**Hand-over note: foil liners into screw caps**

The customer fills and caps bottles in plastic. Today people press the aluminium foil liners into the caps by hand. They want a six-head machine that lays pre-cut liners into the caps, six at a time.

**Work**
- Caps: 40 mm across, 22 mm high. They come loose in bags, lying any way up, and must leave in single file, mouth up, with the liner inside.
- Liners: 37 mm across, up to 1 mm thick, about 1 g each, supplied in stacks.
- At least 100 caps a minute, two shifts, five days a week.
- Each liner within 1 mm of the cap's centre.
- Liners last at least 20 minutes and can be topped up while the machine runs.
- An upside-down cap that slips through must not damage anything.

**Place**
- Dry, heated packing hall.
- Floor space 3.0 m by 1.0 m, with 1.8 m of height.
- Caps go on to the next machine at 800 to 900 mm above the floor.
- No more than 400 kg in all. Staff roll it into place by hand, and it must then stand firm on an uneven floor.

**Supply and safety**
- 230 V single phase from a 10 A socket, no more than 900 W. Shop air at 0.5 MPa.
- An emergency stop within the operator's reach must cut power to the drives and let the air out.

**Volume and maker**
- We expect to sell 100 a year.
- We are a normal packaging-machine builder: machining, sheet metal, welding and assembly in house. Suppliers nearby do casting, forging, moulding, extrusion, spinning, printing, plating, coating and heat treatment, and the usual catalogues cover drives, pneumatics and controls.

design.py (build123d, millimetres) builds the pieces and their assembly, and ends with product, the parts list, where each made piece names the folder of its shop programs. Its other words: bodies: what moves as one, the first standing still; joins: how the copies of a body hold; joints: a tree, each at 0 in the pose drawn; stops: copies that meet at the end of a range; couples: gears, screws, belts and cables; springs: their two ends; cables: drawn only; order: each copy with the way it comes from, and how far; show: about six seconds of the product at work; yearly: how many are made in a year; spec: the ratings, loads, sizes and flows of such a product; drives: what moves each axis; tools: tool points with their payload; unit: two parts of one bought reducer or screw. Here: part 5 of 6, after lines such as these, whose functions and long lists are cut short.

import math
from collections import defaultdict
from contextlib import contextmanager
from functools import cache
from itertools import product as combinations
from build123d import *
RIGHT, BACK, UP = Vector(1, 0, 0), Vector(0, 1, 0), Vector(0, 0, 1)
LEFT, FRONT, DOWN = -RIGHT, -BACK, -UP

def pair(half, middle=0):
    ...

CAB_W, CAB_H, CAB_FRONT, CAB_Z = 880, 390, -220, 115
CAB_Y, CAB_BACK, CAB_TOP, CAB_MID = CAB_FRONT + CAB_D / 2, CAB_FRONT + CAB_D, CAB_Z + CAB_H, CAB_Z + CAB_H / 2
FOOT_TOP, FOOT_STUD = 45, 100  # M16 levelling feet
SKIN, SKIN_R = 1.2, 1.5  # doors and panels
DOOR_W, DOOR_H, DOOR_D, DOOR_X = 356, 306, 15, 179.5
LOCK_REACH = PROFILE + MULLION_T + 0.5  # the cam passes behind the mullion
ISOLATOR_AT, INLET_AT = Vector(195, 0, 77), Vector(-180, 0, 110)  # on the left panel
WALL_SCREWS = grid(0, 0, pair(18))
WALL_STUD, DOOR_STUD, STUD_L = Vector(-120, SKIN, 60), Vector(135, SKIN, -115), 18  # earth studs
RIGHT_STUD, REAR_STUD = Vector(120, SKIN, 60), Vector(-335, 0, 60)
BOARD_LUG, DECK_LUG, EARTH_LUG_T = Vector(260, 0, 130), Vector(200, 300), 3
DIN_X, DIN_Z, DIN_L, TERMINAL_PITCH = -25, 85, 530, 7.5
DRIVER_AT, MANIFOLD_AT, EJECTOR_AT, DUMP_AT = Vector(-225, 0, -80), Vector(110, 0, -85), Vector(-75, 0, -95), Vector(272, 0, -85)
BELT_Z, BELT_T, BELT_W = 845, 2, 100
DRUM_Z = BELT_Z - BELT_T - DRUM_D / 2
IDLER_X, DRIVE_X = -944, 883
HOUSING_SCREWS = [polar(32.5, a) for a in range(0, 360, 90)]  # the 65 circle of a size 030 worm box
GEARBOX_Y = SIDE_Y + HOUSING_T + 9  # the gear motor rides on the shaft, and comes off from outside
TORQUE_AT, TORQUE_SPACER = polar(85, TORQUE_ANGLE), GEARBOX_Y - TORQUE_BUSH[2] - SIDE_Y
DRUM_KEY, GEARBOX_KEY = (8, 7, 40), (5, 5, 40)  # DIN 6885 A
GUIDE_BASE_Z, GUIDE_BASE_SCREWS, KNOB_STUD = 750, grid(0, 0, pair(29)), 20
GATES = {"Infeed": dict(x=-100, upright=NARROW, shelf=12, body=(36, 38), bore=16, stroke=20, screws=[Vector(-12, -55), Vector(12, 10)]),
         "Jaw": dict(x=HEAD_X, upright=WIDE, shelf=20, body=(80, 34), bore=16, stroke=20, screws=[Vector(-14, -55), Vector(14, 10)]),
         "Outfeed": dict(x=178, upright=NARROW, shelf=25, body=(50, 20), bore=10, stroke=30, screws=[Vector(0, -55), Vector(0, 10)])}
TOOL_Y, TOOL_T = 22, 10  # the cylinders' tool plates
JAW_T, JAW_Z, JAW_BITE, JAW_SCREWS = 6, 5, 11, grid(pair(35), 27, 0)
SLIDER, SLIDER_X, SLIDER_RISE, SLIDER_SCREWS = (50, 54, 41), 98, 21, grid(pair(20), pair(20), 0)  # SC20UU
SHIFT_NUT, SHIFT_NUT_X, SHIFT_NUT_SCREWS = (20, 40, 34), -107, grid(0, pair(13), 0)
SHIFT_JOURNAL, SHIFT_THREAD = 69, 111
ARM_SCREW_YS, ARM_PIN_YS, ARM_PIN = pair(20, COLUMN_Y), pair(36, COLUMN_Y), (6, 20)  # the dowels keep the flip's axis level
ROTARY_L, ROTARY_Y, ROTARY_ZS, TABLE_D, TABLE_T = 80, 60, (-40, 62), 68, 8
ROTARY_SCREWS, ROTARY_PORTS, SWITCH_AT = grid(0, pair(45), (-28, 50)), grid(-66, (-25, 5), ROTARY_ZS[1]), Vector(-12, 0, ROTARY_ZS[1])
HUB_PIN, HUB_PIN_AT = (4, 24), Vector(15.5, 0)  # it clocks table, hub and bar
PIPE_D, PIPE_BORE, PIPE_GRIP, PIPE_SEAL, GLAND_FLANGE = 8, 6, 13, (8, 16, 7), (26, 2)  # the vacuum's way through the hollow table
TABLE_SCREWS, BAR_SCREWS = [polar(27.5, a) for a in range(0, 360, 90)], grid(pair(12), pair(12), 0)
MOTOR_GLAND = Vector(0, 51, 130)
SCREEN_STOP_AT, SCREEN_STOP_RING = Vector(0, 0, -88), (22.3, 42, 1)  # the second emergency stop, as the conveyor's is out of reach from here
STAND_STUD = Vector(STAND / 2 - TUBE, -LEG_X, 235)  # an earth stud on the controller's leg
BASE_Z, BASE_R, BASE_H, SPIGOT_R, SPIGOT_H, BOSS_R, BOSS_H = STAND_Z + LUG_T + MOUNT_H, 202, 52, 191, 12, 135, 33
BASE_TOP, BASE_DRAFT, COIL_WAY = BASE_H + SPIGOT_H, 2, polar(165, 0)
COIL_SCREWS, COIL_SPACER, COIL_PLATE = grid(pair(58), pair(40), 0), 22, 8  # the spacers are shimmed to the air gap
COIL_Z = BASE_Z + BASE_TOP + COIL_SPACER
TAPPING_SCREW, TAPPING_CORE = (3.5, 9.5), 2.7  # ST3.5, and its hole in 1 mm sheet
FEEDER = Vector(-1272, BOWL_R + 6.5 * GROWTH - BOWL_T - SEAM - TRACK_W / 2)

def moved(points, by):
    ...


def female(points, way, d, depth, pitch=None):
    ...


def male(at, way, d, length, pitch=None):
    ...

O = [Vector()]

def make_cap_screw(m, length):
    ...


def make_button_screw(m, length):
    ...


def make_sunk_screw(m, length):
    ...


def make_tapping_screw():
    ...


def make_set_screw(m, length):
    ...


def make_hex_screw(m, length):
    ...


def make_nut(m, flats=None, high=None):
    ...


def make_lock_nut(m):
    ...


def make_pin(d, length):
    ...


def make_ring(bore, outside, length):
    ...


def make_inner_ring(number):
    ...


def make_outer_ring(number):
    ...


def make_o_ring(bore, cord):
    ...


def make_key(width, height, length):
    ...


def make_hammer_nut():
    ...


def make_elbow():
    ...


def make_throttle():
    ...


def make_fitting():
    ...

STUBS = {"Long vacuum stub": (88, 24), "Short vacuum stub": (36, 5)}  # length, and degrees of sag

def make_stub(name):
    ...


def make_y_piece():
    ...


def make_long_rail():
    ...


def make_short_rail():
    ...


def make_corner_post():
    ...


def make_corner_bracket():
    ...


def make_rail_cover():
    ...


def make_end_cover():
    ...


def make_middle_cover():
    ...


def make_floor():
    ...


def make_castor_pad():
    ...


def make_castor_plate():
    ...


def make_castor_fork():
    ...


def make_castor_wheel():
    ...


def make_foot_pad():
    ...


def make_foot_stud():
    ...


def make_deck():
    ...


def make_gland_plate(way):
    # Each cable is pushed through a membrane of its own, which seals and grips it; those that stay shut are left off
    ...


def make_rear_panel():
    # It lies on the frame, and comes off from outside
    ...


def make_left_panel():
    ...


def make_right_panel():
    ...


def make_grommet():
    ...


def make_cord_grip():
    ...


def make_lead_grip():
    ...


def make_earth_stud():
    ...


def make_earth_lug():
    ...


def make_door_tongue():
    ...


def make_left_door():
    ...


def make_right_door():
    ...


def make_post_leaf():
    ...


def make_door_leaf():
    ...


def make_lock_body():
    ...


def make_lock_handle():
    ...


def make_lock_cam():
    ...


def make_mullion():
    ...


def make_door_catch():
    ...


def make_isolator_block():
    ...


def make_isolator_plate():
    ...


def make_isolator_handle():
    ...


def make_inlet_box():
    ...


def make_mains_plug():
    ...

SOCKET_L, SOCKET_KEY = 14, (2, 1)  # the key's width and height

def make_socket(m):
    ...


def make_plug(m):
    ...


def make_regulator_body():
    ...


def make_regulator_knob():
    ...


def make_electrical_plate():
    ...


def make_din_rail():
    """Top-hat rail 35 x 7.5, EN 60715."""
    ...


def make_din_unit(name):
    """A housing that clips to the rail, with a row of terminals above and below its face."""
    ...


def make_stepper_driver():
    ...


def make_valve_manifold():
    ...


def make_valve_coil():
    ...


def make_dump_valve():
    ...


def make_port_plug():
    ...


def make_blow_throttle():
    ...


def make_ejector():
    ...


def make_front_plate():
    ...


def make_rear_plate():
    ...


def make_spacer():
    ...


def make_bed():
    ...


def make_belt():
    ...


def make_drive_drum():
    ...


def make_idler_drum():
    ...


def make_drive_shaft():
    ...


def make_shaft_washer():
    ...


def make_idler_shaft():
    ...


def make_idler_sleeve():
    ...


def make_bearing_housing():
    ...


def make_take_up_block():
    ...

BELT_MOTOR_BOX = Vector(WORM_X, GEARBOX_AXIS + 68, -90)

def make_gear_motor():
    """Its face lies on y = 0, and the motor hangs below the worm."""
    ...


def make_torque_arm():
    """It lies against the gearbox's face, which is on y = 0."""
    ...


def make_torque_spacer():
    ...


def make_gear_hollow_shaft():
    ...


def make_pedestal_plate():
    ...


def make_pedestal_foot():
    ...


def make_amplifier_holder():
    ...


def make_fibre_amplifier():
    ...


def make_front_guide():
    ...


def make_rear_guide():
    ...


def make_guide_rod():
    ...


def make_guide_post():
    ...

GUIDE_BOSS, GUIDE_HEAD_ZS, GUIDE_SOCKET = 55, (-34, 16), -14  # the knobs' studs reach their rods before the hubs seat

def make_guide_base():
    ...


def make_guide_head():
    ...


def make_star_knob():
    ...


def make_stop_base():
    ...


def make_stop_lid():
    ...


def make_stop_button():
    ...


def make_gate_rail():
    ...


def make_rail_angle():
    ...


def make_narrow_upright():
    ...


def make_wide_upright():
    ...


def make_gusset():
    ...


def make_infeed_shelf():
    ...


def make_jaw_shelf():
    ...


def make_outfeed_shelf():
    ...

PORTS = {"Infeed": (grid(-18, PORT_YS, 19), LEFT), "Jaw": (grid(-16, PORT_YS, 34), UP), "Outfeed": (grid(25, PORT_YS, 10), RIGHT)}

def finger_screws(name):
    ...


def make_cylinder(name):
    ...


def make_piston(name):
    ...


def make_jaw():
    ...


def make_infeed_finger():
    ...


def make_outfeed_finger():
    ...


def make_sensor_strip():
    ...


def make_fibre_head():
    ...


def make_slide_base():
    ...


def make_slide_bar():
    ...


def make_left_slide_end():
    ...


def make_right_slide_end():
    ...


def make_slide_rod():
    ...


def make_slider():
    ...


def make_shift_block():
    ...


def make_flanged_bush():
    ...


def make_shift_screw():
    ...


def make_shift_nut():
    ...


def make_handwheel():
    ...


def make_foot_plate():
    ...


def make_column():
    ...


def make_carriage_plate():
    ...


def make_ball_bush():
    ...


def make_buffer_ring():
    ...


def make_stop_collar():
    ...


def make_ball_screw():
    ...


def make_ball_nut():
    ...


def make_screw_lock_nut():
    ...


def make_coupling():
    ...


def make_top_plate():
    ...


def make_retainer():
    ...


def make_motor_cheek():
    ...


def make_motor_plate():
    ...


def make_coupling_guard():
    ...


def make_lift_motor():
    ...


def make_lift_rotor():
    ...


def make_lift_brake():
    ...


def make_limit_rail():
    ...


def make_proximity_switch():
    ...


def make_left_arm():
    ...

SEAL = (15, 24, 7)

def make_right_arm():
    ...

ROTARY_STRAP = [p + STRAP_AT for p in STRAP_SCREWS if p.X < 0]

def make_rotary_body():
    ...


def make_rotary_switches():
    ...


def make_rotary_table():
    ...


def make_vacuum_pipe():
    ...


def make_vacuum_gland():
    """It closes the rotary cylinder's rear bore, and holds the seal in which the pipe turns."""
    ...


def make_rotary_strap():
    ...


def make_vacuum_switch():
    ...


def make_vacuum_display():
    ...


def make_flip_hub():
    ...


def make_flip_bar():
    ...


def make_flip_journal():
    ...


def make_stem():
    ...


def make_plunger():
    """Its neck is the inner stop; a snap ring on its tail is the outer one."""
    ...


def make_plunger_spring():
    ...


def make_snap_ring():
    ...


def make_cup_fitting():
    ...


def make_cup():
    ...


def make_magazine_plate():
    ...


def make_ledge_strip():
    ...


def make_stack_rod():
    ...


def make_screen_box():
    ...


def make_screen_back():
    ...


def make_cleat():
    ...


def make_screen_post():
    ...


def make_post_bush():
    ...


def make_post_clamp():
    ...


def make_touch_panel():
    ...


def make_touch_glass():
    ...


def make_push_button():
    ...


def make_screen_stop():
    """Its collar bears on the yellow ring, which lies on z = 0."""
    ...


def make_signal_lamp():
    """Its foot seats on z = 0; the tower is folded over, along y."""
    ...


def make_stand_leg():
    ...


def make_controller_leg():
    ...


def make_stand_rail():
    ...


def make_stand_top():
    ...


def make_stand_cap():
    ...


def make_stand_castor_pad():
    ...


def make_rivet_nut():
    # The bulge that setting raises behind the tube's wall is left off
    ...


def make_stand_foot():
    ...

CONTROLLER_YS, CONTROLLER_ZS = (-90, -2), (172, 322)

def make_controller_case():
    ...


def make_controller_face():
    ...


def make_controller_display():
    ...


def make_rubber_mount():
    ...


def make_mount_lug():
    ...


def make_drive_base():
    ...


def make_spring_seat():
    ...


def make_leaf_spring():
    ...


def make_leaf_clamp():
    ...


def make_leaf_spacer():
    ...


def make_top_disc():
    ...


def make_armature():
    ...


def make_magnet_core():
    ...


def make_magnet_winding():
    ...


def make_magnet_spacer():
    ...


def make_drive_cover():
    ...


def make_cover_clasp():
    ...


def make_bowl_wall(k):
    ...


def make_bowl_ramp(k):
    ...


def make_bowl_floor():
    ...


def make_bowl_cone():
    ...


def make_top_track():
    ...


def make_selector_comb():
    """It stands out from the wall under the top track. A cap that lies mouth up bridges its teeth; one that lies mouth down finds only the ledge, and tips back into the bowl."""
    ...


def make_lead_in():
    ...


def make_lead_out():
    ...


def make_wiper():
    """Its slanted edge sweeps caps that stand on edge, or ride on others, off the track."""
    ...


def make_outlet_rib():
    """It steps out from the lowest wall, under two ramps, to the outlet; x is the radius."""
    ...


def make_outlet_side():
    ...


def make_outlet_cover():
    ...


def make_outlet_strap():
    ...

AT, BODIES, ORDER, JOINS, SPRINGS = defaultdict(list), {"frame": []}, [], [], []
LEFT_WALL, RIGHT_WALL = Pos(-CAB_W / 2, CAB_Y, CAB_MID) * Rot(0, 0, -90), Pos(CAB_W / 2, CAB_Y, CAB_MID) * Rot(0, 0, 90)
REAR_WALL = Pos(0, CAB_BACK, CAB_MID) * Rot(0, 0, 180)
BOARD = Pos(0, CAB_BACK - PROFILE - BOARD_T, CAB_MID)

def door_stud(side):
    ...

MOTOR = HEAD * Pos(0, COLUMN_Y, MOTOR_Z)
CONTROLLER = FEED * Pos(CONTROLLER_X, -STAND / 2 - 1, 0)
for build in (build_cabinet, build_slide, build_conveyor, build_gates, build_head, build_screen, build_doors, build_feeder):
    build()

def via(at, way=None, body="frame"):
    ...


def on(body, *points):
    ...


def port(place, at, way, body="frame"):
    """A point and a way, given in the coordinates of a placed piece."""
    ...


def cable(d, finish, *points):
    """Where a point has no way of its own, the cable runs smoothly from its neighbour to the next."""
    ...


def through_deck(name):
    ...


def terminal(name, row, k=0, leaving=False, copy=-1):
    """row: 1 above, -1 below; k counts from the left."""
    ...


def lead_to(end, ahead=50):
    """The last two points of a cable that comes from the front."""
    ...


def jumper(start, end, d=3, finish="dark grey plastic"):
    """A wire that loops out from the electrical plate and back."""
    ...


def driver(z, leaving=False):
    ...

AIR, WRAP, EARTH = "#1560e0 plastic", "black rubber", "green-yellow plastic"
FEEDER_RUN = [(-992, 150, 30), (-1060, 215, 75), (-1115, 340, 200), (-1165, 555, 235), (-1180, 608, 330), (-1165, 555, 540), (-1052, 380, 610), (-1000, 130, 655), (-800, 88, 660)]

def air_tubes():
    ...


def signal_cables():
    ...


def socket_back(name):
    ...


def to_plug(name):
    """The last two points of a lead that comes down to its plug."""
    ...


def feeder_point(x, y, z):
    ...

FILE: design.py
def power_cables():
    top, bottom = [ISOLATOR_AT + Vector(10, 60, z) for z in pair(14)[::-1]]
    yield cable(8, WRAP, port(LEFT_WALL, INLET_AT + Vector(0, -12, -1.7), BACK), port(LEFT_WALL, INLET_AT + Vector(0, 12, -1.7), BACK), (-375, 220, 400), (-335, -40, 400), port(LEFT_WALL, top, FRONT))
    yield cable(8, WRAP, port(LEFT_WALL, bottom, BACK), (-320, -60, 375), (-270, 200, 410), terminal("Breaker", 1))
    for a, b in ((("Breaker", -1, 3), ("Power supply", -1, 0)), (("Power supply", 1, 0), ("Safety relay", -1, 0)), (("Power supply", 1, 4), ("PLC", 1, 3)),
                 (("Contactor", -1, 5), ("Speed controller", 1, 0)), (("Contactor", -1, 4), ("PLC", -1, 0))):
        yield jumper(terminal(*a, True), terminal(*b), 4)
    for k, source in enumerate((terminal("Breaker", -1, 0, True), terminal("Contactor", -1, 0, True, 0))):  # the contactors lie in series
        yield jumper(source, terminal("Contactor", 1, 0, copy=k), 4)
        yield jumper(terminal("Safety relay", -1, 1 + k, True), terminal("Contactor", 1, 5, copy=k), 4)
    yield jumper(terminal("Contactor", -1, 0, True), driver(-45), 5)
    yield jumper(terminal("Contactor", -1, 3, True), port(BOARD, DUMP_AT + Vector(0, -45, 48), BACK))
    yield cable(7, WRAP, terminal("Contactor", -1, 1, True), (-215, 235, 345), (-350, 210, 310), socket_back("Feeder"))
    yield cable(3, EARTH, port(LEFT_WALL, INLET_AT + Vector(0, -12, 4), BACK), port(LEFT_WALL, INLET_AT + Vector(0, 12, 4), BACK),
                port(LEFT_WALL, INLET_AT + Vector(35, 40, 18), RIGHT), port(LEFT_WALL, WALL_STUD + Vector(0, 14, 35), DOWN), port(LEFT_WALL, WALL_STUD + Vector(0, 2.5, 6), DOWN))
    yield cable(3, EARTH, port(LEFT_WALL, WALL_STUD + Vector(0, 2.5, -6), DOWN), port(LEFT_WALL, WALL_STUD + Vector(-10, 40, -40), BACK), (-340, 245, 440), (60, 225, 470), *lead_to(terminal("Terminal block", 1)))
    yield jumper(terminal("Terminal block", 1, 3, True), port(BOARD, BOARD_LUG + Vector(13, -EARTH_LUG_T, 0), BACK), 3, EARTH)
    yield cable(3, EARTH, terminal("Terminal block", 1, 4, True), (190, 300, 425), (205, 296, 470), via(DECK_LUG + Vector(13, 0, CAB_TOP - EARTH_LUG_T), UP))
    for k, wall, stud, *run in ((6, RIGHT_WALL, RIGHT_STUD, (230, 290, 415), (380, 230, 415)), (8, REAR_WALL, REAR_STUD, (240, 310, 420), (325, 330, 425), (335, 385, 420))):
        yield cable(3, EARTH, terminal("Terminal block", 1, k, True), *run, port(wall, stud + Vector(0, 14, 35), DOWN), port(wall, stud + Vector(0, 2.5, 6), DOWN))
    yield cable(3, EARTH, port(CONTROLLER, (-28, -14, STAND_STUD.Z - 40), LEFT), feeder_point(166, -252, 196), feeder_point(185, -228, 203), via(FEEDER + STAND_STUD + Vector(-2.5, 0, -6), UP))
    for side, body, *run in ((-1, "left door", (-385, 60, 260), port(LEFT_WALL, WALL_STUD + Vector(40, 22, -10), LEFT), port(LEFT_WALL, WALL_STUD + Vector(6, 2.5, 0), LEFT)),
                             (1, "right door", (345, 90, 340), (215, 235, 425), *lead_to(terminal("Terminal block", 1, 2)))):  # each door's earth lead has a loop for its swing
        stud = Vector(side * DOOR_X, CAB_FRONT, CAB_MID) + door_stud(side) + Vector(0, 2.5, 6)
        yield cable(3, EARTH, via(stud, UP, body), *on(body, stud + Vector(0, 30, 40)), (side * 250, -150, 215), (side * 265, -115, 165), (side * 335, -90, 215), *run)
    yield cable(12, WRAP, port(MOTOR, MOTOR_GLAND, BACK, "head"), *on("head", (14, 246, 1308), (-30, 245, 1245), (-56, 235, 1160), (-36, 245, 930)), (-95, 250, 780), (-290, 200, 620), *through_deck("lift motor"),
                (-300, 170, 300), *lead_to(driver(0), 60))
    yield cable(8, WRAP, via(BELT_MOTOR_BOX + Vector(DRIVE_X - 25, GEARBOX_Y - 14, DRUM_Z), LEFT), (620, 170, 660), (330, 205, 600), *through_deck("belt motor"), (190, 220, 400), *lead_to(terminal("Speed controller", -1, 2)))
    coil_lead, supply = [port(CONTROLLER, (x, -45, CONTROLLER_ZS[0]), way) for x, way in ((-10, UP), (10, DOWN))]
    yield cable(7, WRAP, via(feeder_point(12, 41, COIL_Z + 75), BACK), feeder_point(55, 78, 555), feeder_point(135, 45, 525), *[via(FEEDER + COIL_WAY + UP * z, DOWN) for z in (BASE_Z + BASE_TOP + 5, BASE_Z)],
                (-1074, 295, 372), (-1064, 170, 385), (-1110, 68, 374), (-1121, 54, 321), (-1133, 32, 270), (-1156, 10, 172), (-1250, 55, 55), (-1252, 40, 12), (-1194, 14, 5), (-1098, 30, 45), coil_lead)
    yield cable(7, WRAP, supply, (-1036, 35, 80), (-996, 70, 30), *FEEDER_RUN, (-565, 150, 656), (-486, 206, 565), *to_plug("Feeder"))


# Supply rails
#   230 V 10 A: locking plug, inlet box, isolator, breaker C10 with 30 mA residual trip
#   earth: terminal block; studs on all three panels and both doors; lugs on the deck and the electrical plate; the frame by its serrated nuts; each drive, and the feeder's stand from its controller
#   230 V 9 A, switched: breaker, two contactors in series; they feed the stepper driver, the speed controller and the feeder's socket
#   24 V 6.3 A: power supply; it feeds the PLC, screen, sensors, safety relay and valves (0.8 A), and through both contactors the dump valve (0.2 A) and the brake's output (0.5 A)
#   air 0.5 MPa: filter regulator, 8 mm tube, dump valve with soft start, manifold
# Drives
#   lift motor, 6 A, with encoder and brake: stepper driver 7 A, pulses from the PLC, brake on a PLC output; its current limit holds the thrust to 800 N; hybrid cable 12 mm, 4 x 1.5 mm2 and pairs
#   belt motor, 0.8 A, with tachometer: speed controller, started by the PLC; cable 8 mm, 6 x 0.75 mm2, one of them earth
#   feeder solenoid, 2.5 A: feeder controller 3 A, tuned to the bowl's resonance near 55 Hz; cables 7 mm, 3 x 1 mm2; it runs only while the PLC closes its run input, lead 5 mm; both leads unplug at the left panel
#   cups: valve 1 and the ejector draw through one 6 mm tube at each end of the flip bar; valve 2 gives a short blow-off through the other, throttled to 30 L/min a side
#   infeed gate, jaw, outfeed gate, flip: valves 3 to 6, two 6 mm tubes and two throttles each
# Inputs
#   two emergency stops, 2 NC each, in series through the rail terminals: safety relay; cables 10 and 5 mm. It drops both contactors, so the drives stop, the brake closes and the air is let out; the gates' valves keep their state, and the flip's vents both sides
#   reset: the halt button's second contact, in series with the contactors' mirror contacts; nothing moves again before start is pressed
#   two fibre amplifiers (group complete, caps out), vacuum switch, start and halt buttons, the safety relay's state, the driver's alarm and in-position: PLC, leads of 3 and 4 mm
#   three lift switches (home, flip height, over-travel), and reed switches at both ends of the flip, the gates and the jaw: PLC; the flip waits for its height, the drop for the flip and the jaw
#   touch screen: PLC's serial port and 24 V, cable 8 mm inside the post; signal lamp: three PLC outputs
CABLES = [*air_tubes(), *signal_cables(), *power_cables()]


if __name__ == "__main__":
    assembly = Compound(children=[
        *[at * make_corner_post() for at in AT["Corner post"]],  # Corner post
        *[at * make_long_rail() for at in AT["Long rail"]],  # Long rail
        *[at * make_short_rail() for at in AT["Short rail"]],  # Short rail
        *[at * make_hammer_nut() for at in AT["Hammer nut"]],  # Hammer nut
        *[at * make_corner_bracket() for at in AT["Corner bracket"]],  # Corner bracket
        AT["Floor"][0] * make_floor(),  # Floor-1
        *[at * make_castor_pad() for at in AT["Castor pad"]],  # Castor pad
        *[at * make_castor_plate() for at in AT["Castor plate"]],  # Castor plate
        *[at * make_castor_fork() for at in AT["Castor fork"]],  # Castor fork
        *[at * make_castor_wheel() for at in AT["Black wheel"]],  # Black wheel
        *[at * make_nut(16) for at in AT["Nut M16"]],  # Nut M16
        *[at * make_foot_pad() for at in AT["Foot pad"]],  # Foot pad
        *[at * make_foot_stud() for at in AT["Foot stud"]],  # Foot stud
        AT["Left panel"][0] * make_left_panel(),  # Left panel-1
        *[at * make_earth_stud() for at in AT["Earth stud"]],  # Earth stud
        AT["Right panel"][0] * make_right_panel(),  # Right panel-1
        AT["Rear panel"][0] * make_rear_panel(),  # Rear panel-1
        AT["Feeder socket"][0] * make_socket(22),  # Feeder socket-1
        AT["Feeder plug"][0] * make_plug(22),  # Feeder plug-1
        *[at * make_nut(22, 27, 4) for at in AT["Panel nut M22"]],  # Panel nut M22
        AT["Signal socket"][0] * make_socket(12),  # Signal socket-1
        AT["Signal plug"][0] * make_plug(12),  # Signal plug-1
        *[at * make_nut(12, 17, 4) for at in AT["Switch nut"]],  # Switch nut
        AT["Isolator block"][0] * make_isolator_block(),  # Isolator block-1
        AT["Isolator plate"][0] * make_isolator_plate(),  # Isolator plate-1
        AT["Isolator handle"][0] * make_isolator_handle(),  # Isolator handle-1
        AT["Inlet box"][0] * make_inlet_box(),  # Inlet box-1
        AT["Mains plug"][0] * make_mains_plug(),  # Mains plug-1
        *[at * make_cord_grip() for at in AT["Cord grip"]],  # Cord grip
        AT["Regulator body"][0] * make_regulator_body(),  # Regulator body-1
        AT["Regulator knob"][0] * make_regulator_knob(),  # Regulator knob-1
        AT["Grommet"][0] * make_grommet(),  # Grommet-1
        AT["Electrical plate"][0] * make_electrical_plate(),  # Electrical plate-1
        *[at * make_earth_lug() for at in AT["Earth lug"]],  # Earth lug
        AT["DIN rail"][0] * make_din_rail(),  # DIN rail-1
        AT["Breaker"][0] * make_din_unit("Breaker"),  # Breaker-1
        *[at * make_din_unit("Contactor") for at in AT["Contactor"]],  # Contactor
        AT["Safety relay"][0] * make_din_unit("Safety relay"),  # Safety relay-1
        AT["Power supply"][0] * make_din_unit("Power supply"),  # Power supply-1
        AT["PLC"][0] * make_din_unit("PLC"),  # PLC-1
        AT["Speed controller"][0] * make_din_unit("Speed controller"),  # Speed controller-1
        AT["Terminal block"][0] * make_din_unit("Terminal block"),  # Terminal block-1
        AT["Stepper driver"][0] * make_stepper_driver(),  # Stepper driver-1
        AT["Valve manifold"][0] * make_valve_manifold(),  # Valve manifold-1
        *[at * make_valve_coil() for at in AT["Valve coil"]],  # Valve coil
        AT["Port plug"][0] * make_port_plug(),  # Port plug-1
        *[at * make_blow_throttle() for at in AT["Blow throttle"]],  # Blow throttle
        AT["Dump valve"][0] * make_dump_valve(),  # Dump valve-1
        AT["Ejector"][0] * make_ejector(),  # Ejector-1
        AT["Mullion"][0] * make_mullion(),  # Mullion-1
        *[at * make_door_catch() for at in AT["Door catch"]],  # Door catch
        AT["Deck"][0] * make_deck(),  # Deck-1
        AT["Left gland plate"][0] * make_gland_plate(0),  # Left gland plate-1
        AT["Right gland plate"][0] * make_gland_plate(1),  # Right gland plate-1
        AT["Slide base"][0] * make_slide_base(),  # Slide base-1
        AT["Slide bar"][0] * make_slide_bar(),  # Slide bar-1
        AT["Left slide end"][0] * make_left_slide_end(),  # Left slide end-1
        *[at * make_slide_rod() for at in AT["Slide rod"]],  # Slide rod
        *[at * make_slider() for at in AT["Slider"]],  # Slider
        AT["Right slide end"][0] * make_right_slide_end(),  # Right slide end-1
        AT["Shift block"][0] * make_shift_block(),  # Shift block-1
        *[at * make_flanged_bush() for at in AT["Flanged bush"]],  # Flanged bush
        AT["Shift screw"][0] * make_shift_screw(),  # Shift screw-1
        AT["Handwheel"][0] * make_handwheel(),  # Handwheel-1
        AT["Shift nut"][0] * make_shift_nut(),  # Shift nut-1
        AT["Foot plate"][0] * make_foot_plate(),  # Foot plate-1
        *[at * make_column() for at in AT["Column"]],  # Column
        *[at * make_stop_collar() for at in AT["Stop collar"]],  # Stop collar
        *[at * make_buffer_ring() for at in AT["Buffer ring"]],  # Buffer ring
        AT["Bearing 6000 inner ring"][0] * make_inner_ring(6000),  # Bearing 6000 inner ring-1
        AT["Bearing 6000 outer ring"][0] * make_outer_ring(6000),  # Bearing 6000 outer ring-1
        *[at * make_pedestal_foot() for at in AT["Pedestal foot"]],  # Pedestal foot
        *[at * make_pedestal_plate() for at in AT["Pedestal plate"]],  # Pedestal plate
        AT["Rear plate"][0] * make_rear_plate(),  # Rear plate-1
        *[at * make_spacer() for at in AT["Spacer"]],  # Spacer
        AT["Bed"][0] * make_bed(),  # Bed-1
        *[at * make_bearing_housing() for at in AT["Bearing housing"]],  # Bearing housing
        *[at * make_inner_ring(6004) for at in AT["Bearing 6004 inner ring"]],  # Bearing 6004 inner ring
        *[at * make_outer_ring(6004) for at in AT["Bearing 6004 outer ring"]],  # Bearing 6004 outer ring
        AT["Drive shaft"][0] * make_drive_shaft(),  # Drive shaft-1
        AT["Drum key"][0] * make_key(*DRUM_KEY),  # Drum key-1
        AT["Gearbox key"][0] * make_key(*GEARBOX_KEY),  # Gearbox key-1
        AT["Drive drum"][0] * make_drive_drum(),  # Drive drum-1
        AT["Idler shaft"][0] * make_idler_shaft(),  # Idler shaft-1
        AT["Idler drum"][0] * make_idler_drum(),  # Idler drum-1
        *[at * make_idler_sleeve() for at in AT["Idler sleeve"]],  # Idler sleeve
        AT["Belt"][0] * make_belt(),  # Belt-1
        AT["Front plate"][0] * make_front_plate(),  # Front plate-1
        AT["Gear motor"][0] * make_gear_motor(),  # Gear motor-1
        AT["Gear motor shaft"][0] * make_gear_hollow_shaft(),  # Gear motor shaft-1
        AT["Torque arm"][0] * make_torque_arm(),  # Torque arm-1
        AT["Shaft washer"][0] * make_shaft_washer(),  # Shaft washer-1
        AT["Torque spacer"][0] * make_torque_spacer(),  # Torque spacer-1
        *[at * make_take_up_block() for at in AT["Take-up block"]],  # Take-up block
        *[at * make_nut(6) for at in AT["Nut M6"]],  # Nut M6
        *[at * make_fibre_amplifier() for at in AT["Fibre amplifier"]],  # Fibre amplifier
        *[at * make_amplifier_holder() for at in AT["Amplifier holder"]],  # Amplifier holder
        *[at * make_guide_base() for at in AT["Guide base"]],  # Guide base
        AT["Front guide"][0] * make_front_guide(),  # Front guide-1
        *[at * make_guide_rod() for at in AT["Guide rod"]],  # Guide rod
        *[at * make_guide_head() for at in AT["Guide head"]],  # Guide head
        *[at * make_guide_post() for at in AT["Guide post"]],  # Guide post
        *[at * make_star_knob() for at in AT["Star knob"]],  # Star knob
        AT["Rear guide"][0] * make_rear_guide(),  # Rear guide-1
        AT["Stop base"][0] * make_stop_base(),  # Stop base-1
        AT["Stop lid"][0] * make_stop_lid(),  # Stop lid-1
        AT["Stop button"][0] * make_stop_button(),  # Stop button-1
        *[at * make_rail_angle() for at in AT["Rail angle"]],  # Rail angle
        AT["Gate rail"][0] * make_gate_rail(),  # Gate rail-1
        *[at * make_narrow_upright() for at in AT["Narrow upright"]],  # Narrow upright
        *[at * make_gusset() for at in AT["Gusset"]],  # Gusset
        AT["Infeed shelf"][0] * make_infeed_shelf(),  # Infeed shelf-1
        AT["Infeed cylinder"][0] * make_cylinder("Infeed"),  # Infeed cylinder-1
        AT["Infeed piston"][0] * make_piston("Infeed"),  # Infeed piston-1
        AT["Infeed finger"][0] * make_infeed_finger(),  # Infeed finger-1
        *[at * make_throttle() for at in AT["Throttle"]],  # Throttle
        AT["Wide upright"][0] * make_wide_upright(),  # Wide upright-1
        AT["Jaw shelf"][0] * make_jaw_shelf(),  # Jaw shelf-1
        AT["Jaw cylinder"][0] * make_cylinder("Jaw"),  # Jaw cylinder-1
        AT["Jaw piston"][0] * make_piston("Jaw"),  # Jaw piston-1
        AT["Jaw"][0] * make_jaw(),  # Jaw-1
        AT["Outfeed shelf"][0] * make_outfeed_shelf(),  # Outfeed shelf-1
        AT["Outfeed cylinder"][0] * make_cylinder("Outfeed"),  # Outfeed cylinder-1
        AT["Outfeed piston"][0] * make_piston("Outfeed"),  # Outfeed piston-1
        AT["Outfeed finger"][0] * make_outfeed_finger(),  # Outfeed finger-1
        *[at * make_sensor_strip() for at in AT["Sensor strip"]],  # Sensor strip
        *[at * make_fibre_head() for at in AT["Fibre head"]],  # Fibre head
        AT["Carriage plate"][0] * make_carriage_plate(),  # Carriage plate-1
        *[at * make_pin(*ARM_PIN) for at in AT["Arm dowel"]],  # Arm dowel
        *[at * make_ball_bush() for at in AT["Ball bush"]],  # Ball bush
        AT["Ball nut"][0] * make_ball_nut(),  # Ball nut-1
        AT["Ball screw"][0] * make_ball_screw(),  # Ball screw-1
        AT["Left arm"][0] * make_left_arm(),  # Left arm-1
        AT["Rotary body"][0] * make_rotary_body(),  # Rotary body-1
        AT["Rotary switches"][0] * make_rotary_switches(),  # Rotary switches-1
        AT["Rotary table"][0] * make_rotary_table(),  # Rotary table-1
        AT["Rotary strap"][0] * make_rotary_strap(),  # Rotary strap-1
        AT["Flip bar"][0] * make_flip_bar(),  # Flip bar-1
        AT["Flip hub"][0] * make_flip_hub(),  # Flip hub-1
        AT["Hub dowel"][0] * make_pin(*HUB_PIN),  # Hub dowel-1
        AT["Vacuum pipe"][0] * make_vacuum_pipe(),  # Vacuum pipe-1
        AT["Hub O-ring"][0] * make_o_ring(9.5, 1.5),  # Hub O-ring-1
        AT["Flip journal"][0] * make_flip_journal(),  # Flip journal-1
        AT["Vacuum gland"][0] * make_vacuum_gland(),  # Vacuum gland-1
        AT["Pipe seal"][0] * make_ring(*PIPE_SEAL),  # Pipe seal-1
        AT["Right arm"][0] * make_right_arm(),  # Right arm-1
        AT["Shaft seal"][0] * make_ring(*SEAL),  # Shaft seal-1
        AT["Bearing 6002 inner ring"][0] * make_inner_ring(6002),  # Bearing 6002 inner ring-1
        AT["Bearing 6002 outer ring"][0] * make_outer_ring(6002),  # Bearing 6002 outer ring-1
        *[at * make_stem() for at in AT["Stem"]],  # Stem
        *[at * make_o_ring(11.5, 1.5) for at in AT["Stem O-ring"]],  # Stem O-ring
        *[at * make_plunger_spring() for at in AT["Plunger spring"]],  # Plunger spring
        *[at * make_plunger() for at in AT["Plunger"]],  # Plunger
        *[at * make_snap_ring() for at in AT["Snap ring"]],  # Snap ring
        *[at * make_cup_fitting() for at in AT["Cup fitting"]],  # Cup fitting
        *[at * make_cup() for at in AT["Cup"]],  # Cup
        AT["Vacuum switch"][0] * make_vacuum_switch(),  # Vacuum switch-1
        AT["Vacuum display"][0] * make_vacuum_display(),  # Vacuum display-1
        AT["Straight fitting"][0] * make_fitting(),  # Straight fitting-1
        AT["Elbow"][0] * make_elbow(),  # Elbow-1
        AT["Long vacuum stub"][0] * make_stub("Long vacuum stub"),  # Long vacuum stub-1
        *[at * make_y_piece() for at in AT["Y piece"]],  # Y piece
        AT["Short vacuum stub"][0] * make_stub("Short vacuum stub"),  # Short vacuum stub-1
        AT["Top plate"][0] * make_top_plate(),  # Top plate-1
        *[at * make_inner_ring(7001) for at in AT["Bearing 7001 inner ring"]],  # Bearing 7001 inner ring
        *[at * make_outer_ring(7001) for at in AT["Bearing 7001 outer ring"]],  # Bearing 7001 outer ring
        AT["Retainer"][0] * make_retainer(),  # Retainer-1
        AT["Screw lock nut"][0] * make_screw_lock_nut(),  # Screw lock nut-1
        AT["Coupling"][0] * make_coupling(),  # Coupling-1
        *[at * make_motor_cheek() for at in AT["Motor cheek"]],  # Motor cheek
        AT["Motor plate"][0] * make_motor_plate(),  # Motor plate-1
        AT["Lift motor"][0] * make_lift_motor(),  # Lift motor-1
        AT["Lift brake"][0] * make_lift_brake(),  # Lift brake-1
        AT["Lift rotor"][0] * make_lift_rotor(),  # Lift rotor-1
        *[at * make_coupling_guard() for at in AT["Coupling guard"]],  # Coupling guard
        AT["Limit rail"][0] * make_limit_rail(),  # Limit rail-1
        *[at * make_proximity_switch() for at in AT["Proximity switch"]],  # Proximity switch
        *[at * make_pin(5, 16) for at in AT["Dowel"]],  # Dowel
        AT["Magazine plate"][0] * make_magazine_plate(),  # Magazine plate-1
        *[at * make_stack_rod() for at in AT["Stack rod"]],  # Stack rod
        *[at * make_ledge_strip() for at in AT["Ledge strip"]],  # Ledge strip
        *[at * make_post_clamp() for at in AT["Post clamp"]],  # Post clamp
        AT["Screen post"][0] * make_screen_post(),  # Screen post-1
        AT["Screen back"][0] * make_screen_back(),  # Screen back-1
        AT["Post bush"][0] * make_post_bush(),  # Post bush-1
        AT["Screen box"][0] * make_screen_box(),  # Screen box-1
        *[at * make_cleat() for at in AT["Cleat"]],  # Cleat
        AT["Touch panel"][0] * make_touch_panel(),  # Touch panel-1
        AT["Touch glass"][0] * make_touch_glass(),  # Touch glass-1
        AT["Start button"][0] * make_push_button(),  # Start button-1
        AT["Halt button"][0] * make_push_button(),  # Halt button-1
        AT["Screen stop ring"][0] * make_ring(*SCREEN_STOP_RING),  # Screen stop ring-1
        AT["Screen stop"][0] * make_screen_stop(),  # Screen stop-1
        AT["Signal lamp"][0] * make_signal_lamp(),  # Signal lamp-1
        *[at * make_rail_cover() for at in AT["Rail cover"]],  # Rail cover
        *[at * make_end_cover() for at in AT["End cover"]],  # End cover
        *[at * make_middle_cover() for at in AT["Middle cover"]],  # Middle cover
        AT["Right door"][0] * make_right_door(),  # Right door-1
        *[at * make_post_leaf() for at in AT["Post leaf"]],  # Post leaf
        *[at * make_door_leaf() for at in AT["Door leaf"]],  # Door leaf
        AT["Lock body"][0] * make_lock_body(),  # Lock body-1
        AT["Lock handle"][0] * make_lock_handle(),  # Lock handle-1
        AT["Lock cam"][0] * make_lock_cam(),  # Lock cam-1
        AT["Washer M4"][0] * make_ring(4.3, 9, 0.8),  # Washer M4-1
        AT["Left door"][0] * make_left_door(),  # Left door-1
        AT["Door tongue"][0] * make_door_tongue(),  # Door tongue-1
        AT["Stand top"][0] * make_stand_top(),  # Stand top-1
        AT["Controller leg"][0] * make_controller_leg(),  # Controller leg-1
        *[at * make_stand_leg() for at in AT["Stand leg"]],  # Stand leg
        *[at * make_stand_rail() for at in AT["Stand rail"]],  # Stand rail
        *[at * make_stand_castor_pad() for at in AT["Stand castor pad"]],  # Stand castor pad
        *[at * make_stand_cap() for at in AT["Stand cap"]],  # Stand cap
        *[at * make_nut(16, 24, 13) for at in AT["Weld nut"]],  # Weld nut
        *[at * make_castor_wheel() for at in AT["White wheel"]],  # White wheel
        *[at * make_stand_foot() for at in AT["Stand foot"]],  # Stand foot
        *[at * make_rivet_nut() for at in AT["Rivet nut"]],  # Rivet nut
        AT["Controller case"][0] * make_controller_case(),  # Controller case-1
        AT["Controller face"][0] * make_controller_face(),  # Controller face-1
        AT["Controller display"][0] * make_controller_display(),  # Controller display-1
        AT["Drive base"][0] * make_drive_base(),  # Drive base-1

        AT["Lead grip"][0] * make_lead_grip(),  # Lead grip-1
        *[at * make_rubber_mount() for at in AT["Rubber mount"]],  # Rubber mount
        *[at * make_mount_lug() for at in AT["Mount lug"]],  # Mount lug
        *[at * make_lock_nut(6) for at in AT["Lock nut M6"]],  # Lock nut M6
        *[at * make_magnet_spacer() for at in AT["Magnet spacer"]],  # Magnet spacer
        AT["Magnet core"][0] * make_magnet_core(),  # Magnet core-1
        AT["Magnet winding"][0] * make_magnet_winding(),  # Magnet winding-1
        AT["Armature"][0] * make_armature(),  # Armature-1
        *[at * make_spring_seat() for at in AT["Spring seat"]],  # Spring seat
        *[at * make_leaf_spring() for at in AT["Leaf spring"]],  # Leaf spring
        *[at * make_leaf_clamp() for at in AT["Leaf clamp"]],  # Leaf clamp
        *[at * make_leaf_spacer() for at in AT["Leaf spacer"]],  # Leaf spacer
        AT["Top disc"][0] * make_top_disc(),  # Top disc-1
        *[at * make_drive_cover() for at in AT["Drive cover"]],  # Drive cover
        *[at * make_cover_clasp() for at in AT["Cover clasp"]],  # Cover clasp
        *[at * make_tapping_screw() for at in AT["Tapping screw"]],  # Tapping screw
        AT["Bowl floor"][0] * make_bowl_floor(),  # Bowl floor-1
        AT["Bowl cone"][0] * make_bowl_cone(),  # Bowl cone-1
        AT["Bowl wall 1"][0] * make_bowl_wall(0),  # Bowl wall 1-1
        AT["Bowl wall 2"][0] * make_bowl_wall(1),  # Bowl wall 2-1
        AT["Bowl ramp 1"][0] * make_bowl_ramp(2),  # Bowl ramp 1-1
        AT["Bowl wall 3"][0] * make_bowl_wall(2),  # Bowl wall 3-1
        AT["Bowl ramp 2"][0] * make_bowl_ramp(3),  # Bowl ramp 2-1
        AT["Bowl wall 4"][0] * make_bowl_wall(3),  # Bowl wall 4-1
        AT["Bowl ramp 3"][0] * make_bowl_ramp(4),  # Bowl ramp 3-1
        AT["Bowl wall 5"][0] * make_bowl_wall(4),  # Bowl wall 5-1
        AT["Bowl ramp 4"][0] * make_bowl_ramp(5),  # Bowl ramp 4-1
        AT["Bowl wall 6"][0] * make_bowl_wall(5),  # Bowl wall 6-1
        AT["Top track"][0] * make_top_track(),  # Top track-1
        AT["Bowl wall 7"][0] * make_bowl_wall(6),  # Bowl wall 7-1
        AT["Bowl wall 8"][0] * make_bowl_wall(7),  # Bowl wall 8-1
        AT["Outlet rib"][0] * make_outlet_rib(),  # Outlet rib-1
        AT["Wiper"][0] * make_wiper(),  # Wiper-1
        AT["Selector comb"][0] * make_selector_comb(),  # Selector comb-1
        AT["Lead-in"][0] * make_lead_in(),  # Lead-in-1
        AT["Lead-out"][0] * make_lead_out(),  # Lead-out-1
        *[at * make_outlet_side() for at in AT["Outlet side"]],  # Outlet side
        *[at * make_outlet_strap() for at in AT["Outlet strap"]],  # Outlet strap
        AT["Outlet cover"][0] * make_outlet_cover(),  # Outlet cover-1
        AT["Washer M8"][0] * make_ring(8.4, 16, 1.6),  # Washer M8-1
        *[at * make_button_screw(4, 6) for at in AT["Button screw M4x6"]],  # Button screw M4x6
        *[at * make_button_screw(4, 8) for at in AT["Button screw M4x8"]],  # Button screw M4x8
        *[at * make_button_screw(4, 10) for at in AT["Button screw M4x10"]],  # Button screw M4x10
        *[at * make_button_screw(6, 10) for at in AT["Button screw M6x10"]],  # Button screw M6x10
        *[at * make_button_screw(6, 12) for at in AT["Button screw M6x12"]],  # Button screw M6x12
        *[at * make_button_screw(6, 16) for at in AT["Button screw M6x16"]],  # Button screw M6x16
        *[at * make_button_screw(6, 25) for at in AT["Button screw M6x25"]],  # Button screw M6x25
        *[at * make_cap_screw(3, 10) for at in AT["Cap screw M3x10"]],  # Cap screw M3x10
        *[at * make_cap_screw(4, 6) for at in AT["Cap screw M4x6"]],  # Cap screw M4x6
        *[at * make_cap_screw(4, 8) for at in AT["Cap screw M4x8"]],  # Cap screw M4x8
        *[at * make_cap_screw(4, 10) for at in AT["Cap screw M4x10"]],  # Cap screw M4x10
        *[at * make_cap_screw(4, 12) for at in AT["Cap screw M4x12"]],  # Cap screw M4x12
        *[at * make_cap_screw(4, 14) for at in AT["Cap screw M4x14"]],  # Cap screw M4x14
        *[at * make_cap_screw(4, 16) for at in AT["Cap screw M4x16"]],  # Cap screw M4x16
        *[at * make_cap_screw(4, 20) for at in AT["Cap screw M4x20"]],  # Cap screw M4x20
        *[at * make_cap_screw(4, 25) for at in AT["Cap screw M4x25"]],  # Cap screw M4x25
        *[at * make_cap_screw(5, 12) for at in AT["Cap screw M5x12"]],  # Cap screw M5x12
        *[at * make_cap_screw(5, 16) for at in AT["Cap screw M5x16"]],  # Cap screw M5x16
        *[at * make_cap_screw(5, 20) for at in AT["Cap screw M5x20"]],  # Cap screw M5x20
        *[at * make_cap_screw(5, 25) for at in AT["Cap screw M5x25"]],  # Cap screw M5x25
        *[at * make_cap_screw(5, 30) for at in AT["Cap screw M5x30"]],  # Cap screw M5x30
        *[at * make_cap_screw(5, 50) for at in AT["Cap screw M5x50"]],  # Cap screw M5x50
        *[at * make_cap_screw(6, 10) for at in AT["Cap screw M6x10"]],  # Cap screw M6x10
        *[at * make_cap_screw(6, 12) for at in AT["Cap screw M6x12"]],  # Cap screw M6x12
        *[at * make_cap_screw(6, 14) for at in AT["Cap screw M6x14"]],  # Cap screw M6x14
        *[at * make_cap_screw(6, 16) for at in AT["Cap screw M6x16"]],  # Cap screw M6x16
        *[at * make_cap_screw(6, 20) for at in AT["Cap screw M6x20"]],  # Cap screw M6x20
        *[at * make_cap_screw(6, 25) for at in AT["Cap screw M6x25"]],  # Cap screw M6x25
        *[at * make_cap_screw(6, 30) for at in AT["Cap screw M6x30"]],  # Cap screw M6x30
        *[at * make_cap_screw(6, 80) for at in AT["Cap screw M6x80"]],  # Cap screw M6x80
        *[at * make_cap_screw(8, 16) for at in AT["Cap screw M8x16"]],  # Cap screw M8x16
        *[at * make_cap_screw(8, 25) for at in AT["Cap screw M8x25"]],  # Cap screw M8x25
        *[at * make_cap_screw(8, 30) for at in AT["Cap screw M8x30"]],  # Cap screw M8x30
        *[at * make_cap_screw(8, 35) for at in AT["Cap screw M8x35"]],  # Cap screw M8x35
        *[at * make_cap_screw(8, 40) for at in AT["Cap screw M8x40"]],  # Cap screw M8x40
        *[at * make_cap_screw(8, 45) for at in AT["Cap screw M8x45"]],  # Cap screw M8x45
        *[at * make_cap_screw(8, 55) for at in AT["Cap screw M8x55"]],  # Cap screw M8x55
        *[at * make_cap_screw(10, 16) for at in AT["Cap screw M10x16"]],  # Cap screw M10x16
        *[at * make_cap_screw(10, 25) for at in AT["Cap screw M10x25"]],  # Cap screw M10x25
        *[at * make_cap_screw(10, 30) for at in AT["Cap screw M10x30"]],  # Cap screw M10x30
        *[at * make_sunk_screw(5, 20) for at in AT["Countersunk screw M5x20"]],  # Countersunk screw M5x20
        *[at * make_sunk_screw(6, 16) for at in AT["Countersunk screw M6x16"]],  # Countersunk screw M6x16
        *[at * make_sunk_screw(8, 25) for at in AT["Countersunk screw M8x25"]],  # Countersunk screw M8x25
        *[at * make_hex_screw(6, 60) for at in AT["Hex screw M6x60"]],  # Hex screw M6x60
        AT["Set screw M5x6"][0] * make_set_screw(5, 6),  # Set screw M5x6-1
        *[at * make_set_screw(8, 10) for at in AT["Set screw M8x10"]],  # Set screw M8x10
    ])


# ---------------------------------------------------------------- the product
def made(material, finish, *names, **more):
    return {n: {"folder": n.lower().replace(" ", "_").replace("-", "_"), "material": material, "finish": finish, **more} for n in names}


def bought(name, material, finish, grams, threads=(), **more):
    return {"bought": name, "material": material, "finish": finish, "grams": grams, **({"threads": threads} if threads else {}), **more}


ALU, PROFILE_ALU, STAINLESS, STEEL = "aluminium 6061-T6", "aluminium 6063-T6", "stainless steel 304", "mild steel S235"
BLUE, BLACK, GREY, WHITE = "#1563b8 paint", "black plastic", "light grey plastic", "white plastic"
STANDARDS = {"Cap": "ISO4762", "Button": "ISO7380", "Countersunk": "ISO10642", "Set": "ISO4026", "Hex": "ISO4017"}
CASTOR, FOOT = "swivel castor 75 x 25, four holes, 75 kg", "levelling foot M16 x 100, base 84, 800 kg"
STAND_FOOT = "steel levelling foot M16 x 100, base 92"
HINGE, LOCK = "nylon hinge for 40 profile, 62 x 54", "quarter-turn cabinet lock with long escutcheon 100 x 32"
ISOLATOR, INLET = "main isolator switch, 2 poles, 230 V 20 A, padlockable", "mains inlet box with locking plug, 230 V 10 A"
REGULATOR, VALVES = "filter regulator G1/4 with shut-off and bracket, 0.5 MPa", "manifold with four solenoid valves 5/2, a double 2/2 and one 5/3 with exhaust centre, G1/8, 24 V DC 2.5 W a coil"
GEAR_MOTOR = "induction gear motor 230 V 90 W with tachometer, worm gearbox 030, 50:1, hollow shaft 14"
STOP = "emergency stop station 80 x 88, 40 mm head, 2 NC"
SCREEN_STOP = "emergency stop button 22 mm, 40 mm head, 2 NC, with yellow ring"
CYLINDERS = {name: f"{kind}, with two reed switches" for name, kind in zip(GATES, ("non-rotating free-mount air cylinder 16 x 20", "guided air cylinder 16 x 20", "twin-rod air cylinder 10 x 30"))}
CONNECTORS = {"Feeder": "locking panel socket M22 and angled plug with cord clamp, 2 poles and earth, 230 V 10 A", "Signal": "panel socket M12 and angled plug, 4 poles, 24 V"}
THRUST_BEARING = "angular contact ball bearing 7001, 12 x 28 x 8, sealed, from a preloaded back-to-back pair for 3.2 kN of thrust"
BALL_SCREW = "ball screw and nut 16 x 10, thread 516 long, 10.8 kN"
LIFT_MOTOR = "closed-loop stepper motor NEMA 34, 86 x 118, 8.5 N m, 6 A, with encoder and 24 V 12 W spring brake"
ROTARY_TABLE = "rotary air cylinder, rack and pinion, 4.6 N m, 180 degrees, hollow shaft, with shock absorbers and two reed switches"
VACUUM_SWITCH, CUP = "digital vacuum switch 24 V, 4 mm push-in port, M5 foot", "vacuum suction cup 20 mm, flat, silicone, M5 male, 11 N"
TOUCH_PANEL, FEEDER_CONTROLLER = "touch screen 7 inch, 24 V 6 W", "digital vibratory feeder controller 230 V 3 A, 40 to 400 Hz, fused, with run input"
MAGNET = "vibrator solenoid 230 V 300 W, E core with armature"

PIECES = {
    **made(PROFILE_ALU, "aluminium", "Corner post", "Long rail", "Short rail", "Gate rail", "Flip bar"),
    **made("brass C360", "nickel", "Plunger"),
    **made("PVC", BLACK, "Rail cover", "End cover", "Middle cover"),
    **made(ALU, "polished aluminium", "Deck"),
    **made(ALU, "aluminium", "Castor pad", "Spacer", "Drive drum", "Idler drum", "Idler sleeve", "Bearing housing", "Take-up block", "Pedestal plate", "Pedestal foot", "Amplifier holder",
           "Narrow upright", "Wide upright", "Gusset", "Infeed shelf", "Jaw shelf", "Outfeed shelf", "Sensor strip", "Slide base", "Slide bar", "Left slide end", "Right slide end",
           "Shift block", "Foot plate", "Carriage plate", "Top plate", "Retainer", "Motor cheek", "Motor plate", "Coupling guard", "Left arm", "Right arm", "Rotary strap", "Flip hub",
           "Stem", "Vacuum gland", "Magazine plate", "Post clamp", "Electrical plate"),
    **made("steel DC01", "#c9c9d0 paint", "Left door", "Right door", "Left panel", "Right panel", "Rear panel", "Door tongue"),
    **made("galvanised steel DX51D", "zinc steel", "Floor", "Mullion"),
    **made(STAINLESS, "stainless steel", "Front plate", "Rear plate", "Bed", "Front guide", "Rear guide", "Guide rod", "Guide post", "Rail angle", "Jaw", "Infeed finger", "Outfeed finger", "Limit rail",
           "Stack rod", "Ledge strip", "Vacuum pipe", "Plunger spring", "Screen box", "Screen back", "Cleat", "Screen post", "Lock cam", "Shaft washer", "Wiper", "Outlet side", "Outlet cover", "Outlet strap", "Top track", "Selector comb", "Lead-in", "Lead-out"),
    **made("steel C45", "blackened steel", "Drive shaft", "Idler shaft"),
    **made("stainless steel 303", "stainless steel", "Flip journal"),
    **made("stainless steel 303", "stainless steel", "Shift screw", threads=male((0, 0, 10), UP, 16, SHIFT_THREAD - 10)),
    **made("brass C360", "brass", "Shift nut", threads=female([(SHIFT_NUT[0] / 2, 0, 0)], RIGHT, 16, SHIFT_NUT[0])),
    **made("hardened shaft steel", "ground steel", "Slide rod", "Column"),
    **made(STEEL, "white paint", "Stand leg", "Controller leg", "Stand rail", "Stand top", "Stand cap", "Stand castor pad"),
    **made("cast iron", "#2c2b31 paint", "Drive base"),
    **made(STEEL, "blackened steel", "Spring seat", "Leaf clamp"),
    **made(STEEL, "black paint", "Top disc"),
    **made(STEEL, "yellow zinc steel", "Mount lug"),
    **made("spring steel", "blackened steel", "Leaf spring"),
    **made("steel DC01", "#d2d2b9 paint", "Drive cover", "Cover clasp"),
    **made(STAINLESS, BLUE, "Bowl floor", "Bowl cone", "Outlet rib", *[f"Bowl wall {k}" for k in range(1, 8)], *[f"Bowl ramp {k}" for k in range(1, 5)]),
    **made(STAINLESS, BLUE, "Bowl wall 8", inside="stainless steel"),
    **made("steel DC01", "blackened steel", "Leaf spacer"),
    **{n: {"bought": f"{STANDARDS[n.split()[0]]} {n.split()[-1]}", "finish": "stainless steel"} for n in AT if " screw M" in n},
    **{f"Cap screw {size}": {"bought": f"ISO4762 {size} 12.9", "finish": "blackened steel"} for size in ("M8x40", "M10x30")},  # the feeder's spring seats and leaf clamps
    "Nut M6": {"bought": "ISO4032 M6"},
    **{f"Bearing {n} {ring} ring": {"bought": f"BEARING {n}"} for n in (6000, 6002, 6004) for ring in ("inner", "outer")},
    "Bearing 7001 inner ring": bought(THRUST_BEARING, "bearing steel", "bright steel", 7),
    "Bearing 7001 outer ring": bought(THRUST_BEARING, "bearing steel", "bright steel", 15),
    "Nut M16": {"bought": "ISO4032 M16"},
    "Lock nut M6": {"bought": "ISO7040 M6"},
    "Tapping screw": bought("pan head tapping screw ISO 7049 ST3.5 x 9.5", "steel", "#d2d2b9 paint", 1.1, male((0, 0, 0), DOWN, *TAPPING_SCREW, -1.3)),
    "Weld nut": bought("weld nut M16, DIN 929", "steel", "bright steel", 29, female(O, DOWN, 16, 13)),
    "Rivet nut": bought("rivet nut M5 with flat head, for a 7 mm hole", "steel", "zinc steel", 2, female([(0, 0, 1)], UP, 5, 13)),
    "Washer M4": {"bought": "ISO7089 M4"},
    "Washer M8": {"bought": "ISO7089 M8"},
    "Dowel": {"bought": "ISO2338 5x16"},
    "Arm dowel": {"bought": "ISO2338 6x20"},
    "Hub dowel": {"bought": "ISO2338 4x24"},
    "Snap ring": bought("round wire snap ring DIN 7993 A8, on a shaft 8, wire 0.8", "spring steel", "bright steel", 0.09, flexible=True),
    "Magnet spacer": bought(f"steel spacer sleeve 8.4 x 16 x {COIL_SPACER}", "steel", "zinc steel", 25),
    "Hub O-ring": {"bought": "ORING 9.5x1.5"},
    "Stem O-ring": {"bought": "ORING 11.5x1.5"},
    "Drum key": bought("parallel key DIN 6885 A 8 x 7 x 40", "steel", "bright steel", 17),
    "Gearbox key": bought("parallel key DIN 6885 A 5 x 5 x 40", "steel", "bright steel", 8),
    "Hammer nut": bought("serrated hammer nut for profile, slot 8, M6", "steel", "zinc steel", 5, female([(0, 0, 2.2)], UP, 6, 7.2)),
    "Corner bracket": bought("die-cast corner bracket for 40 profile", "aluminium", "aluminium", 40),
    "Panel nut M22": bought("panel nut M22 x 1.5", "brass", "nickel", 8, female(O, DOWN, 22, 4, 1.5)),
    "Switch nut": bought("thin nut M12 x 1", "brass", "nickel", 4, female(O, DOWN, 12, 4, 1)),
    "Screw lock nut": bought("bearing lock nut M12 x 1", "steel", "blackened steel", 16, female(O, DOWN, 12, 14, 1)),
    "Castor plate": bought(CASTOR, "steel", "zinc steel", 153),
    "Castor fork": bought(CASTOR, "steel", "zinc steel", 194),
    "Black wheel": bought(CASTOR, "polypropylene", BLACK, 92),
    "White wheel": bought(CASTOR, "nylon", WHITE, 85),
    "Foot pad": bought(FOOT, "nylon", BLACK, 110),
    "Foot stud": bought(FOOT, "steel", "zinc steel", 200, male((0, 0, FOOT_TOP), UP, 16, FOOT_STUD)),
    "Stand foot": bought(STAND_FOOT, "steel", "zinc steel", 450, male((0, 0, FOOT_TOP), UP, 16, FOOT_STUD)),
    **{f"{side} gland plate": bought("snap-in multi-cable gland plate for a 60 mm hole, IP65, with strain relief", "nylon", BLACK, 32) for side in ("Left", "Right")},
    "Feeder socket": bought(CONNECTORS["Feeder"], "nylon", BLACK, 18, male((0, 0, 0), DOWN, 22, SOCKET_L, 1.5)),
    "Feeder plug": bought(CONNECTORS["Feeder"], "nylon", BLACK, 30),
    "Signal socket": bought(CONNECTORS["Signal"], "brass", "nickel", 14, male((0, 0, 0), DOWN, 12, SOCKET_L, 1)),
    "Signal plug": bought(CONNECTORS["Signal"], "nylon", BLACK, 10),
    "Cord grip": bought("snap-in strain relief bush for a 16 mm hole", "nylon", BLACK, 2),
    "Lead grip": bought("ribbed strain relief bush for a 16 mm bore", "polyethylene", BLACK, 2),
    "Earth stud": bought("earth stud M6 for welding, with ring lugs, lock washer and nut", "steel", "bright steel", 9),
    "Earth lug": bought("earth ring lug M4 with lock washer", "brass", "nickel", 1.5),
    "Post bush": bought("ribbed cable bush for 45 x 2 tube", "polyethylene", BLACK, 7),
    "Grommet": bought("rubber grommet 16 x 12 x 1.2", "rubber", "black rubber", 1),
    "Post leaf": bought(HINGE, "nylon", BLACK, 18),
    "Door leaf": bought(HINGE, "nylon", BLACK, 12),
    "Lock body": bought(LOCK, "zinc", "chrome", 140, male((0, 0, 0), BACK, 22, 14, 1.5)),
    "Lock handle": bought(LOCK, "zinc", "chrome", 70, female([(0, LOCK_REACH + 2.8, 0)], BACK, 4, 10)),
    "Door catch": bought("pot magnet 20 on an M5 stand-off, 60 N", "steel", "zinc steel", 40, male((0, 0, 0), DOWN, 5, 5)),
    "Isolator block": bought(ISOLATOR, "nylon", BLACK, 110, female(moved(WALL_SCREWS, BACK * SKIN), FRONT, 4, 10)),
    "Isolator plate": bought(ISOLATOR, "nylon", "#f0b030 plastic", 30),
    "Isolator handle": bought(ISOLATOR, "nylon", "#b81820 plastic", 12),
    "Inlet box": bought(INLET, "abs", WHITE, 220, female(WALL_SCREWS, BACK, 4, 10)),
    "Mains plug": bought(INLET, "pvc", BLACK, 60),
    "Regulator body": bought(REGULATOR, "aluminium", "aluminium", 260, female(WALL_SCREWS, BACK, 4, 5)),
    "Regulator knob": bought(REGULATOR, "acetal", BLACK, 25),
    "DIN rail": bought(f"top-hat rail 35 x 7.5, {DIN_L} long", "steel", "zinc steel", 188),
    "Breaker": bought("residual-current circuit breaker with overload trip, 2 poles, 230 V C10, 30 mA", "nylon", WHITE, 220),
    "Contactor": bought("contactor 230 V 9 A with mirror contact, coil 24 V DC", "nylon", GREY, 400),
    "Safety relay": bought("safety relay 24 V, two channels, manual reset, feedback loop", "nylon", "#f0c020 plastic", 180),
    "Power supply": bought("rail power supply 230 V to 24 V 150 W, 6.3 A", "aluminium", "aluminium", 600),
    "PLC": bought("PLC 24 V 8 W, 24 inputs, 16 transistor outputs, pulse output", "abs", "dark grey plastic", 550),
    "Speed controller": bought("induction motor speed controller 230 V 90 W with run capacitor", "abs", GREY, 250),
    "Terminal block": bought("row of rail terminals 2.5 mm2 with earth terminals", "nylon", "grey plastic", 125),
    "Stepper driver": bought("closed-loop stepper driver, 230 V input, 7 A", "aluminium", "black anodised aluminium", 900),
    "Valve manifold": bought(VALVES, "aluminium", "aluminium", 1120),
    "Dump valve": bought("solenoid dump valve 3/2 with soft start and silencer, G1/4, 24 V DC 4.8 W", "aluminium", "aluminium", 240),
    "Valve coil": bought(VALVES, "nylon", BLACK, 45),
    "Port plug": bought("push-in blanking plug, 6 mm", "nylon", GREY, 1),
    "Blow throttle": bought("plug-in needle throttle with lock nut, 6 mm stem, 6 mm tube, 10 bar", "nylon", GREY, 12),
    "Ejector": bought("vacuum ejector, 1.3 mm nozzle, with filter and silencer", "aluminium", "aluminium", 110),
    "Belt": bought(f"PU conveyor belt {BELT_W} x {BELT_T}, 4131 long, with a flat plastic lace", "polyurethane", "#0d7a52 rubber", 950),  # it is changed by drawing the lace's pin; drawn endless
    "Gear motor": bought(GEAR_MOTOR, "aluminium", "grey paint", 4400, female([Vector(p.X, 0, p.Y) for p in HOUSING_SCREWS], FRONT, 6, 12)),
    "Torque arm": bought("torque arm for worm gearbox 030, 85 between centres, with rubber bush", "steel", "zinc steel", 180),
    "Torque spacer": bought(f"steel spacer sleeve 8.4 x 16 x {TORQUE_SPACER}", "steel", "zinc steel", 12),
    "Gear motor shaft": bought(GEAR_MOTOR, "steel", "bright steel", 200),
    "Guide base": bought("guide rail bracket base for a 12 mm post", "nylon", BLACK, 70, female([(0, -GUIDE_BOSS, 0)], FRONT, 8, 9)),
    "Guide head": bought("guide rail bracket head for a 10 mm rod", "nylon", BLACK, 60, female([(0, 0, GUIDE_HEAD_ZS[1])], UP, 8, 11)),
    "Star knob": bought("star knob 50 with M8 stud", "nylon", BLACK, 42, male((0, 0, -6), DOWN, 8, KNOB_STUD - 6)),
    "Stop base": bought(STOP, "abs", BLACK, 60),
    "Stop lid": bought(STOP, "abs", "#f5a623 plastic", 50),
    "Stop button": bought(STOP, "nylon", "#b81830 plastic", 50),
    "Fibre amplifier": bought("fibre-optic amplifier 24 V", "polycarbonate", BLACK, 30),
    "Fibre head": bought("diffuse fibre-optic head M6", "brass", "nickel", 6, male((0, 0, 0), DOWN, 6, 20)),
    **{f"{n} cylinder": bought(CYLINDERS[n], "aluminium", "aluminium", grams, female(*PORTS[n], 5, 5)) for n, grams in zip(GATES, (230, 480, 170))},
    "Infeed piston": bought(CYLINDERS["Infeed"], "stainless steel", "stainless steel", 75, female(moved(finger_screws("Infeed"), BACK * (TOOL_Y + TOOL_T)), BACK, 4, 8)),
    "Jaw piston": bought(CYLINDERS["Jaw"], "steel", "bright steel", 220, female(moved(JAW_SCREWS, UP * (JAW_Z + JAW_T)), DOWN, 4, 9)),
    "Outfeed piston": bought(CYLINDERS["Outfeed"], "steel", "bright steel", 60, female(moved(finger_screws("Outfeed"), BACK * (TOOL_Y + TOOL_T)), BACK, 4, 8)),
    "Elbow": bought("push-in elbow M5, 6 mm tube, swivelling, 10 bar", "nylon", GREY, 7, male((0, 0, 0), DOWN, 5, 4)),
    "Throttle": bought("push-in elbow M5 with exhaust throttle, 6 mm tube, 10 bar", "nylon", GREY, 9, male((0, 0, 0), DOWN, 5, 4)),
    "Straight fitting": bought("push-in straight connector M5, 6 mm tube, 10 bar", "brass", "nickel", 8, male((0, 0, 0), DOWN, 5, 4)),
    "Y piece": bought("push-in Y piece, 6 mm tube", "nylon", WHITE, 9),
    **{n: bought(f"PU air tube 6 x 4, {length} long", "polyurethane", "#1560e0 plastic", 2) for n, (length, _) in STUBS.items()},
    "Slider": bought("housed linear ball bush SC20UU", "aluminium", "aluminium", 255, female(moved(SLIDER_SCREWS, UP * SLIDER_RISE), UP, 6, 14)),
    "Flanged bush": bought("sintered bronze flanged bush 12 x 16 x 14", "bronze", "bronze", 11),
    "Handwheel": bought("handwheel 80 with handle, bore 12", "bakelite", BLACK, 110, female([(0, -12, 6)], FRONT, 5, 6)),
    "Ball bush": bought("long linear ball bush LMFC35LUU, 35 x 52 x 135, centre flange, with wipers", "bearing steel", "ground steel", 1250),
    "Buffer ring": bought("polyurethane buffer washer 36 x 52 x 3, 90 Shore A", "polyurethane", "black rubber", 4),
    "Stop collar": bought("slit clamp collar 35 x 57 x 15 with M6 screw", "steel", "bright steel", 180),
    "Ball screw": bought(BALL_SCREW, "bearing steel", "bright steel", 795, male((0, 0, 16), UP, 12, 20, 1)),
    "Ball nut": bought(BALL_SCREW, "bearing steel", "grey steel", 241),
    "Coupling": bought("clamp-type jaw coupling 34 x 34, bores 10 and 14", "aluminium", "aluminium", 70),
    "Lift motor": bought(LIFT_MOTOR, "steel", "black paint", 2600),
    "Lift rotor": bought(LIFT_MOTOR, "steel", "bright steel", 1200),
    "Lift brake": bought(LIFT_MOTOR, "steel", "black paint", 900),
    "Proximity switch": bought("inductive proximity switch M12, 24 V, 4 mm on all metals", "brass", "nickel", 25, male((0, 0, 0), DOWN, 12, 11, 1)),
    "Rotary body": bought(ROTARY_TABLE, "aluminium", "aluminium", 1600, female(ROTARY_SCREWS, RIGHT, 6, 14) + female(ROTARY_PORTS + [SWITCH_AT], UP, 5, 6) + female(ROTARY_STRAP, FRONT, 4, 10)),
    "Rotary switches": bought(ROTARY_TABLE, "nylon", BLACK, 10),
    "Rotary table": bought(ROTARY_TABLE, "steel", "bright steel", 450, female(moved(TABLE_SCREWS, UP * TABLE_T), UP, 5, TABLE_T - 0.3)),
    "Shaft seal": bought("shaft seal 15 x 24 x 7, NBR", "rubber", "black rubber", 4),
    "Pipe seal": bought("shaft seal 8 x 16 x 7, NBR", "rubber", "black rubber", 2),
    "Vacuum switch": bought(VACUUM_SWITCH, "abs", GREY, 40, male((0, 0, 0), DOWN, 5, 5)),
